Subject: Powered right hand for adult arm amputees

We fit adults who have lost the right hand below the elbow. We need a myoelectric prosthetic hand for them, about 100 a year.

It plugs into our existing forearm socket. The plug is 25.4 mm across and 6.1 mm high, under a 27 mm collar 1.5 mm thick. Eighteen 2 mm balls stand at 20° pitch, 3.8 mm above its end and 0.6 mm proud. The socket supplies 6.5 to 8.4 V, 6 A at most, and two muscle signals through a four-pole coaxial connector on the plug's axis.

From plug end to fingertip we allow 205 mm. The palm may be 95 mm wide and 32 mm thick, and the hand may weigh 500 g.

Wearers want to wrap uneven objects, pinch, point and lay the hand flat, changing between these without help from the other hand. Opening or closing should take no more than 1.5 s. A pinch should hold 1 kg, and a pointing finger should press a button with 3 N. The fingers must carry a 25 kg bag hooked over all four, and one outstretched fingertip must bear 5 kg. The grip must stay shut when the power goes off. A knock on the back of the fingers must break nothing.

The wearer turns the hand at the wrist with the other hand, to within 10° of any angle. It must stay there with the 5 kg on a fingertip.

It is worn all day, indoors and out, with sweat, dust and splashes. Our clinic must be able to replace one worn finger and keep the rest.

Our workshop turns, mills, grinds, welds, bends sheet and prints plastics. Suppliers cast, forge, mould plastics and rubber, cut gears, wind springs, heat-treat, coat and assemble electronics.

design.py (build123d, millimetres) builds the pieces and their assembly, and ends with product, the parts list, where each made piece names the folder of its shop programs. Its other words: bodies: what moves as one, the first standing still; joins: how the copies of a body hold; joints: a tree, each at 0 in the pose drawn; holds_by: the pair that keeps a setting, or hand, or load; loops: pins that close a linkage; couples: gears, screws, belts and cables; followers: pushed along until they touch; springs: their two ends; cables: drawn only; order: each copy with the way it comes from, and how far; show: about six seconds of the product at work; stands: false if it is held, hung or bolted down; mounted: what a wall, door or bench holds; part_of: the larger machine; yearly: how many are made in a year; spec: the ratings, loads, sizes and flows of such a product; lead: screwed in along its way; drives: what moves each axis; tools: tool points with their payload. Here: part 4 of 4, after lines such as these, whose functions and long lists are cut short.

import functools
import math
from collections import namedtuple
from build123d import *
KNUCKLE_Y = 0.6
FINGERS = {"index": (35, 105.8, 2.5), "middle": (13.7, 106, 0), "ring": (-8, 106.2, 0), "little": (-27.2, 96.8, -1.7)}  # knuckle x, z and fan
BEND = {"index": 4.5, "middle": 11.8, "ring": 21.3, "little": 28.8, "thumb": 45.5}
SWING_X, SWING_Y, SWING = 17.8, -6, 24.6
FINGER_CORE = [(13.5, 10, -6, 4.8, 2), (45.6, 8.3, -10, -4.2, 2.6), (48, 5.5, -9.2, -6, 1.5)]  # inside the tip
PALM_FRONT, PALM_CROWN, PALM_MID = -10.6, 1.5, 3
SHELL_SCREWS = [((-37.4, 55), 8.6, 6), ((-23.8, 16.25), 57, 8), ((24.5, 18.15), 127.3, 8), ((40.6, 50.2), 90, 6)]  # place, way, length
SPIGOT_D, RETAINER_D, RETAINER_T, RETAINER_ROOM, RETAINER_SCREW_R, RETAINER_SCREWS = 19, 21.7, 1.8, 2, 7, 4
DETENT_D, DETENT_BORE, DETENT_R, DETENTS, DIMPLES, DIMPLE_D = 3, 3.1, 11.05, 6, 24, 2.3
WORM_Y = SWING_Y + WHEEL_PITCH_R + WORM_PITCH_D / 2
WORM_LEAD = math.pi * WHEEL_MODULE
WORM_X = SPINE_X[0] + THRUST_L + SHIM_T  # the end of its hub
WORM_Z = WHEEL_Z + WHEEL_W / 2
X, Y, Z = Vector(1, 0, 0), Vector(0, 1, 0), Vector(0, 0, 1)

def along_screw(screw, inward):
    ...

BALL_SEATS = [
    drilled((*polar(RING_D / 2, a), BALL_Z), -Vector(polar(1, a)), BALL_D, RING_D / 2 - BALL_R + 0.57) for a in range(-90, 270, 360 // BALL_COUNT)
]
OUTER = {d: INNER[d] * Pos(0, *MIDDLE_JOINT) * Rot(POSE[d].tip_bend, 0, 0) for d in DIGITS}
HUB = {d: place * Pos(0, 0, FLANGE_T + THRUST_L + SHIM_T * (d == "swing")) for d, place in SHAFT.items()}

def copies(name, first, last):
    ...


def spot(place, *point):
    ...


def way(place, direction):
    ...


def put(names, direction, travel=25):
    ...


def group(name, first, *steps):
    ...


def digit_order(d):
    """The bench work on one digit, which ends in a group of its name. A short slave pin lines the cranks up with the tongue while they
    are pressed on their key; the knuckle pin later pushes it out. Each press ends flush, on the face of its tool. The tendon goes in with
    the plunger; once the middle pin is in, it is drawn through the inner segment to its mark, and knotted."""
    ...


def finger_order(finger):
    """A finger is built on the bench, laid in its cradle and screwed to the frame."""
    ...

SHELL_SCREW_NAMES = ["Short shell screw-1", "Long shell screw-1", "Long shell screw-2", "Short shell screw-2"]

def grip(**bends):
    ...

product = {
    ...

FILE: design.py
    "order": [
        {"put": ["Wrist ring-1"]}, put("Wrist collar-1", Z), *[put(f"Wrist ball-{k}", -h.along, 5) for k, h in enumerate(BALL_SEATS, 1)],
        group(
            "adapter", "Wrist adapter-1", put(copies("Platform dowel", 1, 2), Z), put(copies("Detent spring", 1, DETENTS), -Z),
            put(copies("Detent ball", 1, DETENTS), -Z), put("Wrist connector-1", Z), put("Set screw-7", X), put("Lead sleeve-1", Z)
        ),
        put("@adapter", Z), put("Wrist retainer-1", -Z), put(copies("Retainer screw", 1, RETAINER_SCREWS), -Z),
        group("frame", "Frame-1", put("Pivot bush-1", Z), put("Knuckle bush-12", X)),
        put("@frame", Z), put(copies("Platform screw", 1, 4), Z),
        {"put": ["Worm cover-1"], "path": [[0, 0, 1], [0, -25, 0]]}, put("Swing stop-1", -Y), put("Frame screw-21", Y),
        put(["Thrust bearing-2", "Thrust bearing washer-2"], -X, 30),
        *digit_order("thumb"), {"put": ["@thumb"], "path": [[0, 0, 4.2], [0, -25, 0]]},
        group("bracket", "Pivot bracket-1", put("Knuckle bush-11", Z)), {"put": ["@bracket"], "path": [[0, 0, 2.7], [0, -25, 0]]},
        put("Frame screw-17", Y), put("Frame screw-18", Y),
        put("Worm-1", -X, 30) | {"lead": WORM_LEAD, "at": [WORM_X, WORM_Y, WORM_Z]},  # screwed in through the spine, along the wheel's teeth
        group(
            "swing motor", "Motor mount-1", put(["Swing motor-1", "Swing motor shaft-1"], -X), put(copies("Motor screw", 11, 12), X),
            put(["Thrust bearing-1", "Thrust bearing washer-1"], X), put("Worm shim-1", X)
        ),
        {"put": ["@swing motor"], "path": [[-8.3, 0, 0], [0, -25, 0]]}, put(copies("Frame screw", 19, 20), Y),
        put("Set screw-6", way(HUB["swing"], X)),
        *[step for finger in FINGERS for step in finger_order(finger)],
        put(copies("Board post", 1, 4), -Y), put("Control board-1", -Y), put(copies("Board screw", 1, 4), -Y),
        put("Back shell-1", Y), {"put": ["Palm shell-1"], "path": [[0, -18, 0], [-90, 0, 0]]},
        *[put(name, -along_screw(s, 0)[1], 9) for name, s in zip(SHELL_SCREW_NAMES, SHELL_SCREWS)],
    ],
    "show": [
        {"move": grip(index=0, middle=0, ring=0, little=0, thumb=25, swing=90), "seconds": 1},
        {"move": grip(index=86, middle=86, ring=86, little=86), "seconds": 1},
        {"move": grip(index=0, middle=0, ring=0, little=0, swing=80) | {"wrist turn": 45}, "seconds": 1},
        {"move": grip(index=52, middle=52, thumb=65, swing=7), "seconds": 1},
        {"move": grip(index=0, thumb=25, swing=40) | {"wrist turn": 0}, "seconds": 0.8},
        {"move": grip(middle=86, ring=86, thumb=86), "seconds": 1},
        {"move": grip(**BEND), "seconds": 0.9},
        {"move": grip(swing=SWING), "seconds": 0.3},
    ],
    "spec": {
        "grams": 440,
        "volts": 7.4,
        "watts": 44,
        "loads": [
            {
                "on": "Core cap-1", "newtons": 49, "way": way(OUTER["index"], Y), "at": spot(OUTER["index"], 0, FINGER_CORE[1][2], FINGER_CORE[1][0])
            },
            # A bag of 25 kg, hooked on the four fingers: 61 N on each at 44 mm, and the middle joint's moment, which the link hands to the
            #   crank, put 925 N on its races and 1.5 kN on its crank key.
            *[{"joint": f"{d} base", "newton_metres": 4.4} for d in FINGERS],
            {"on": "Frame-1", "newtons": 245, "way": [0, 0, 1], "at": [PALM_MID, KNUCKLE_Y - 44, FINGERS["middle"][1]]},  # the same bag, on its way to the wrist
        ],
    },
}
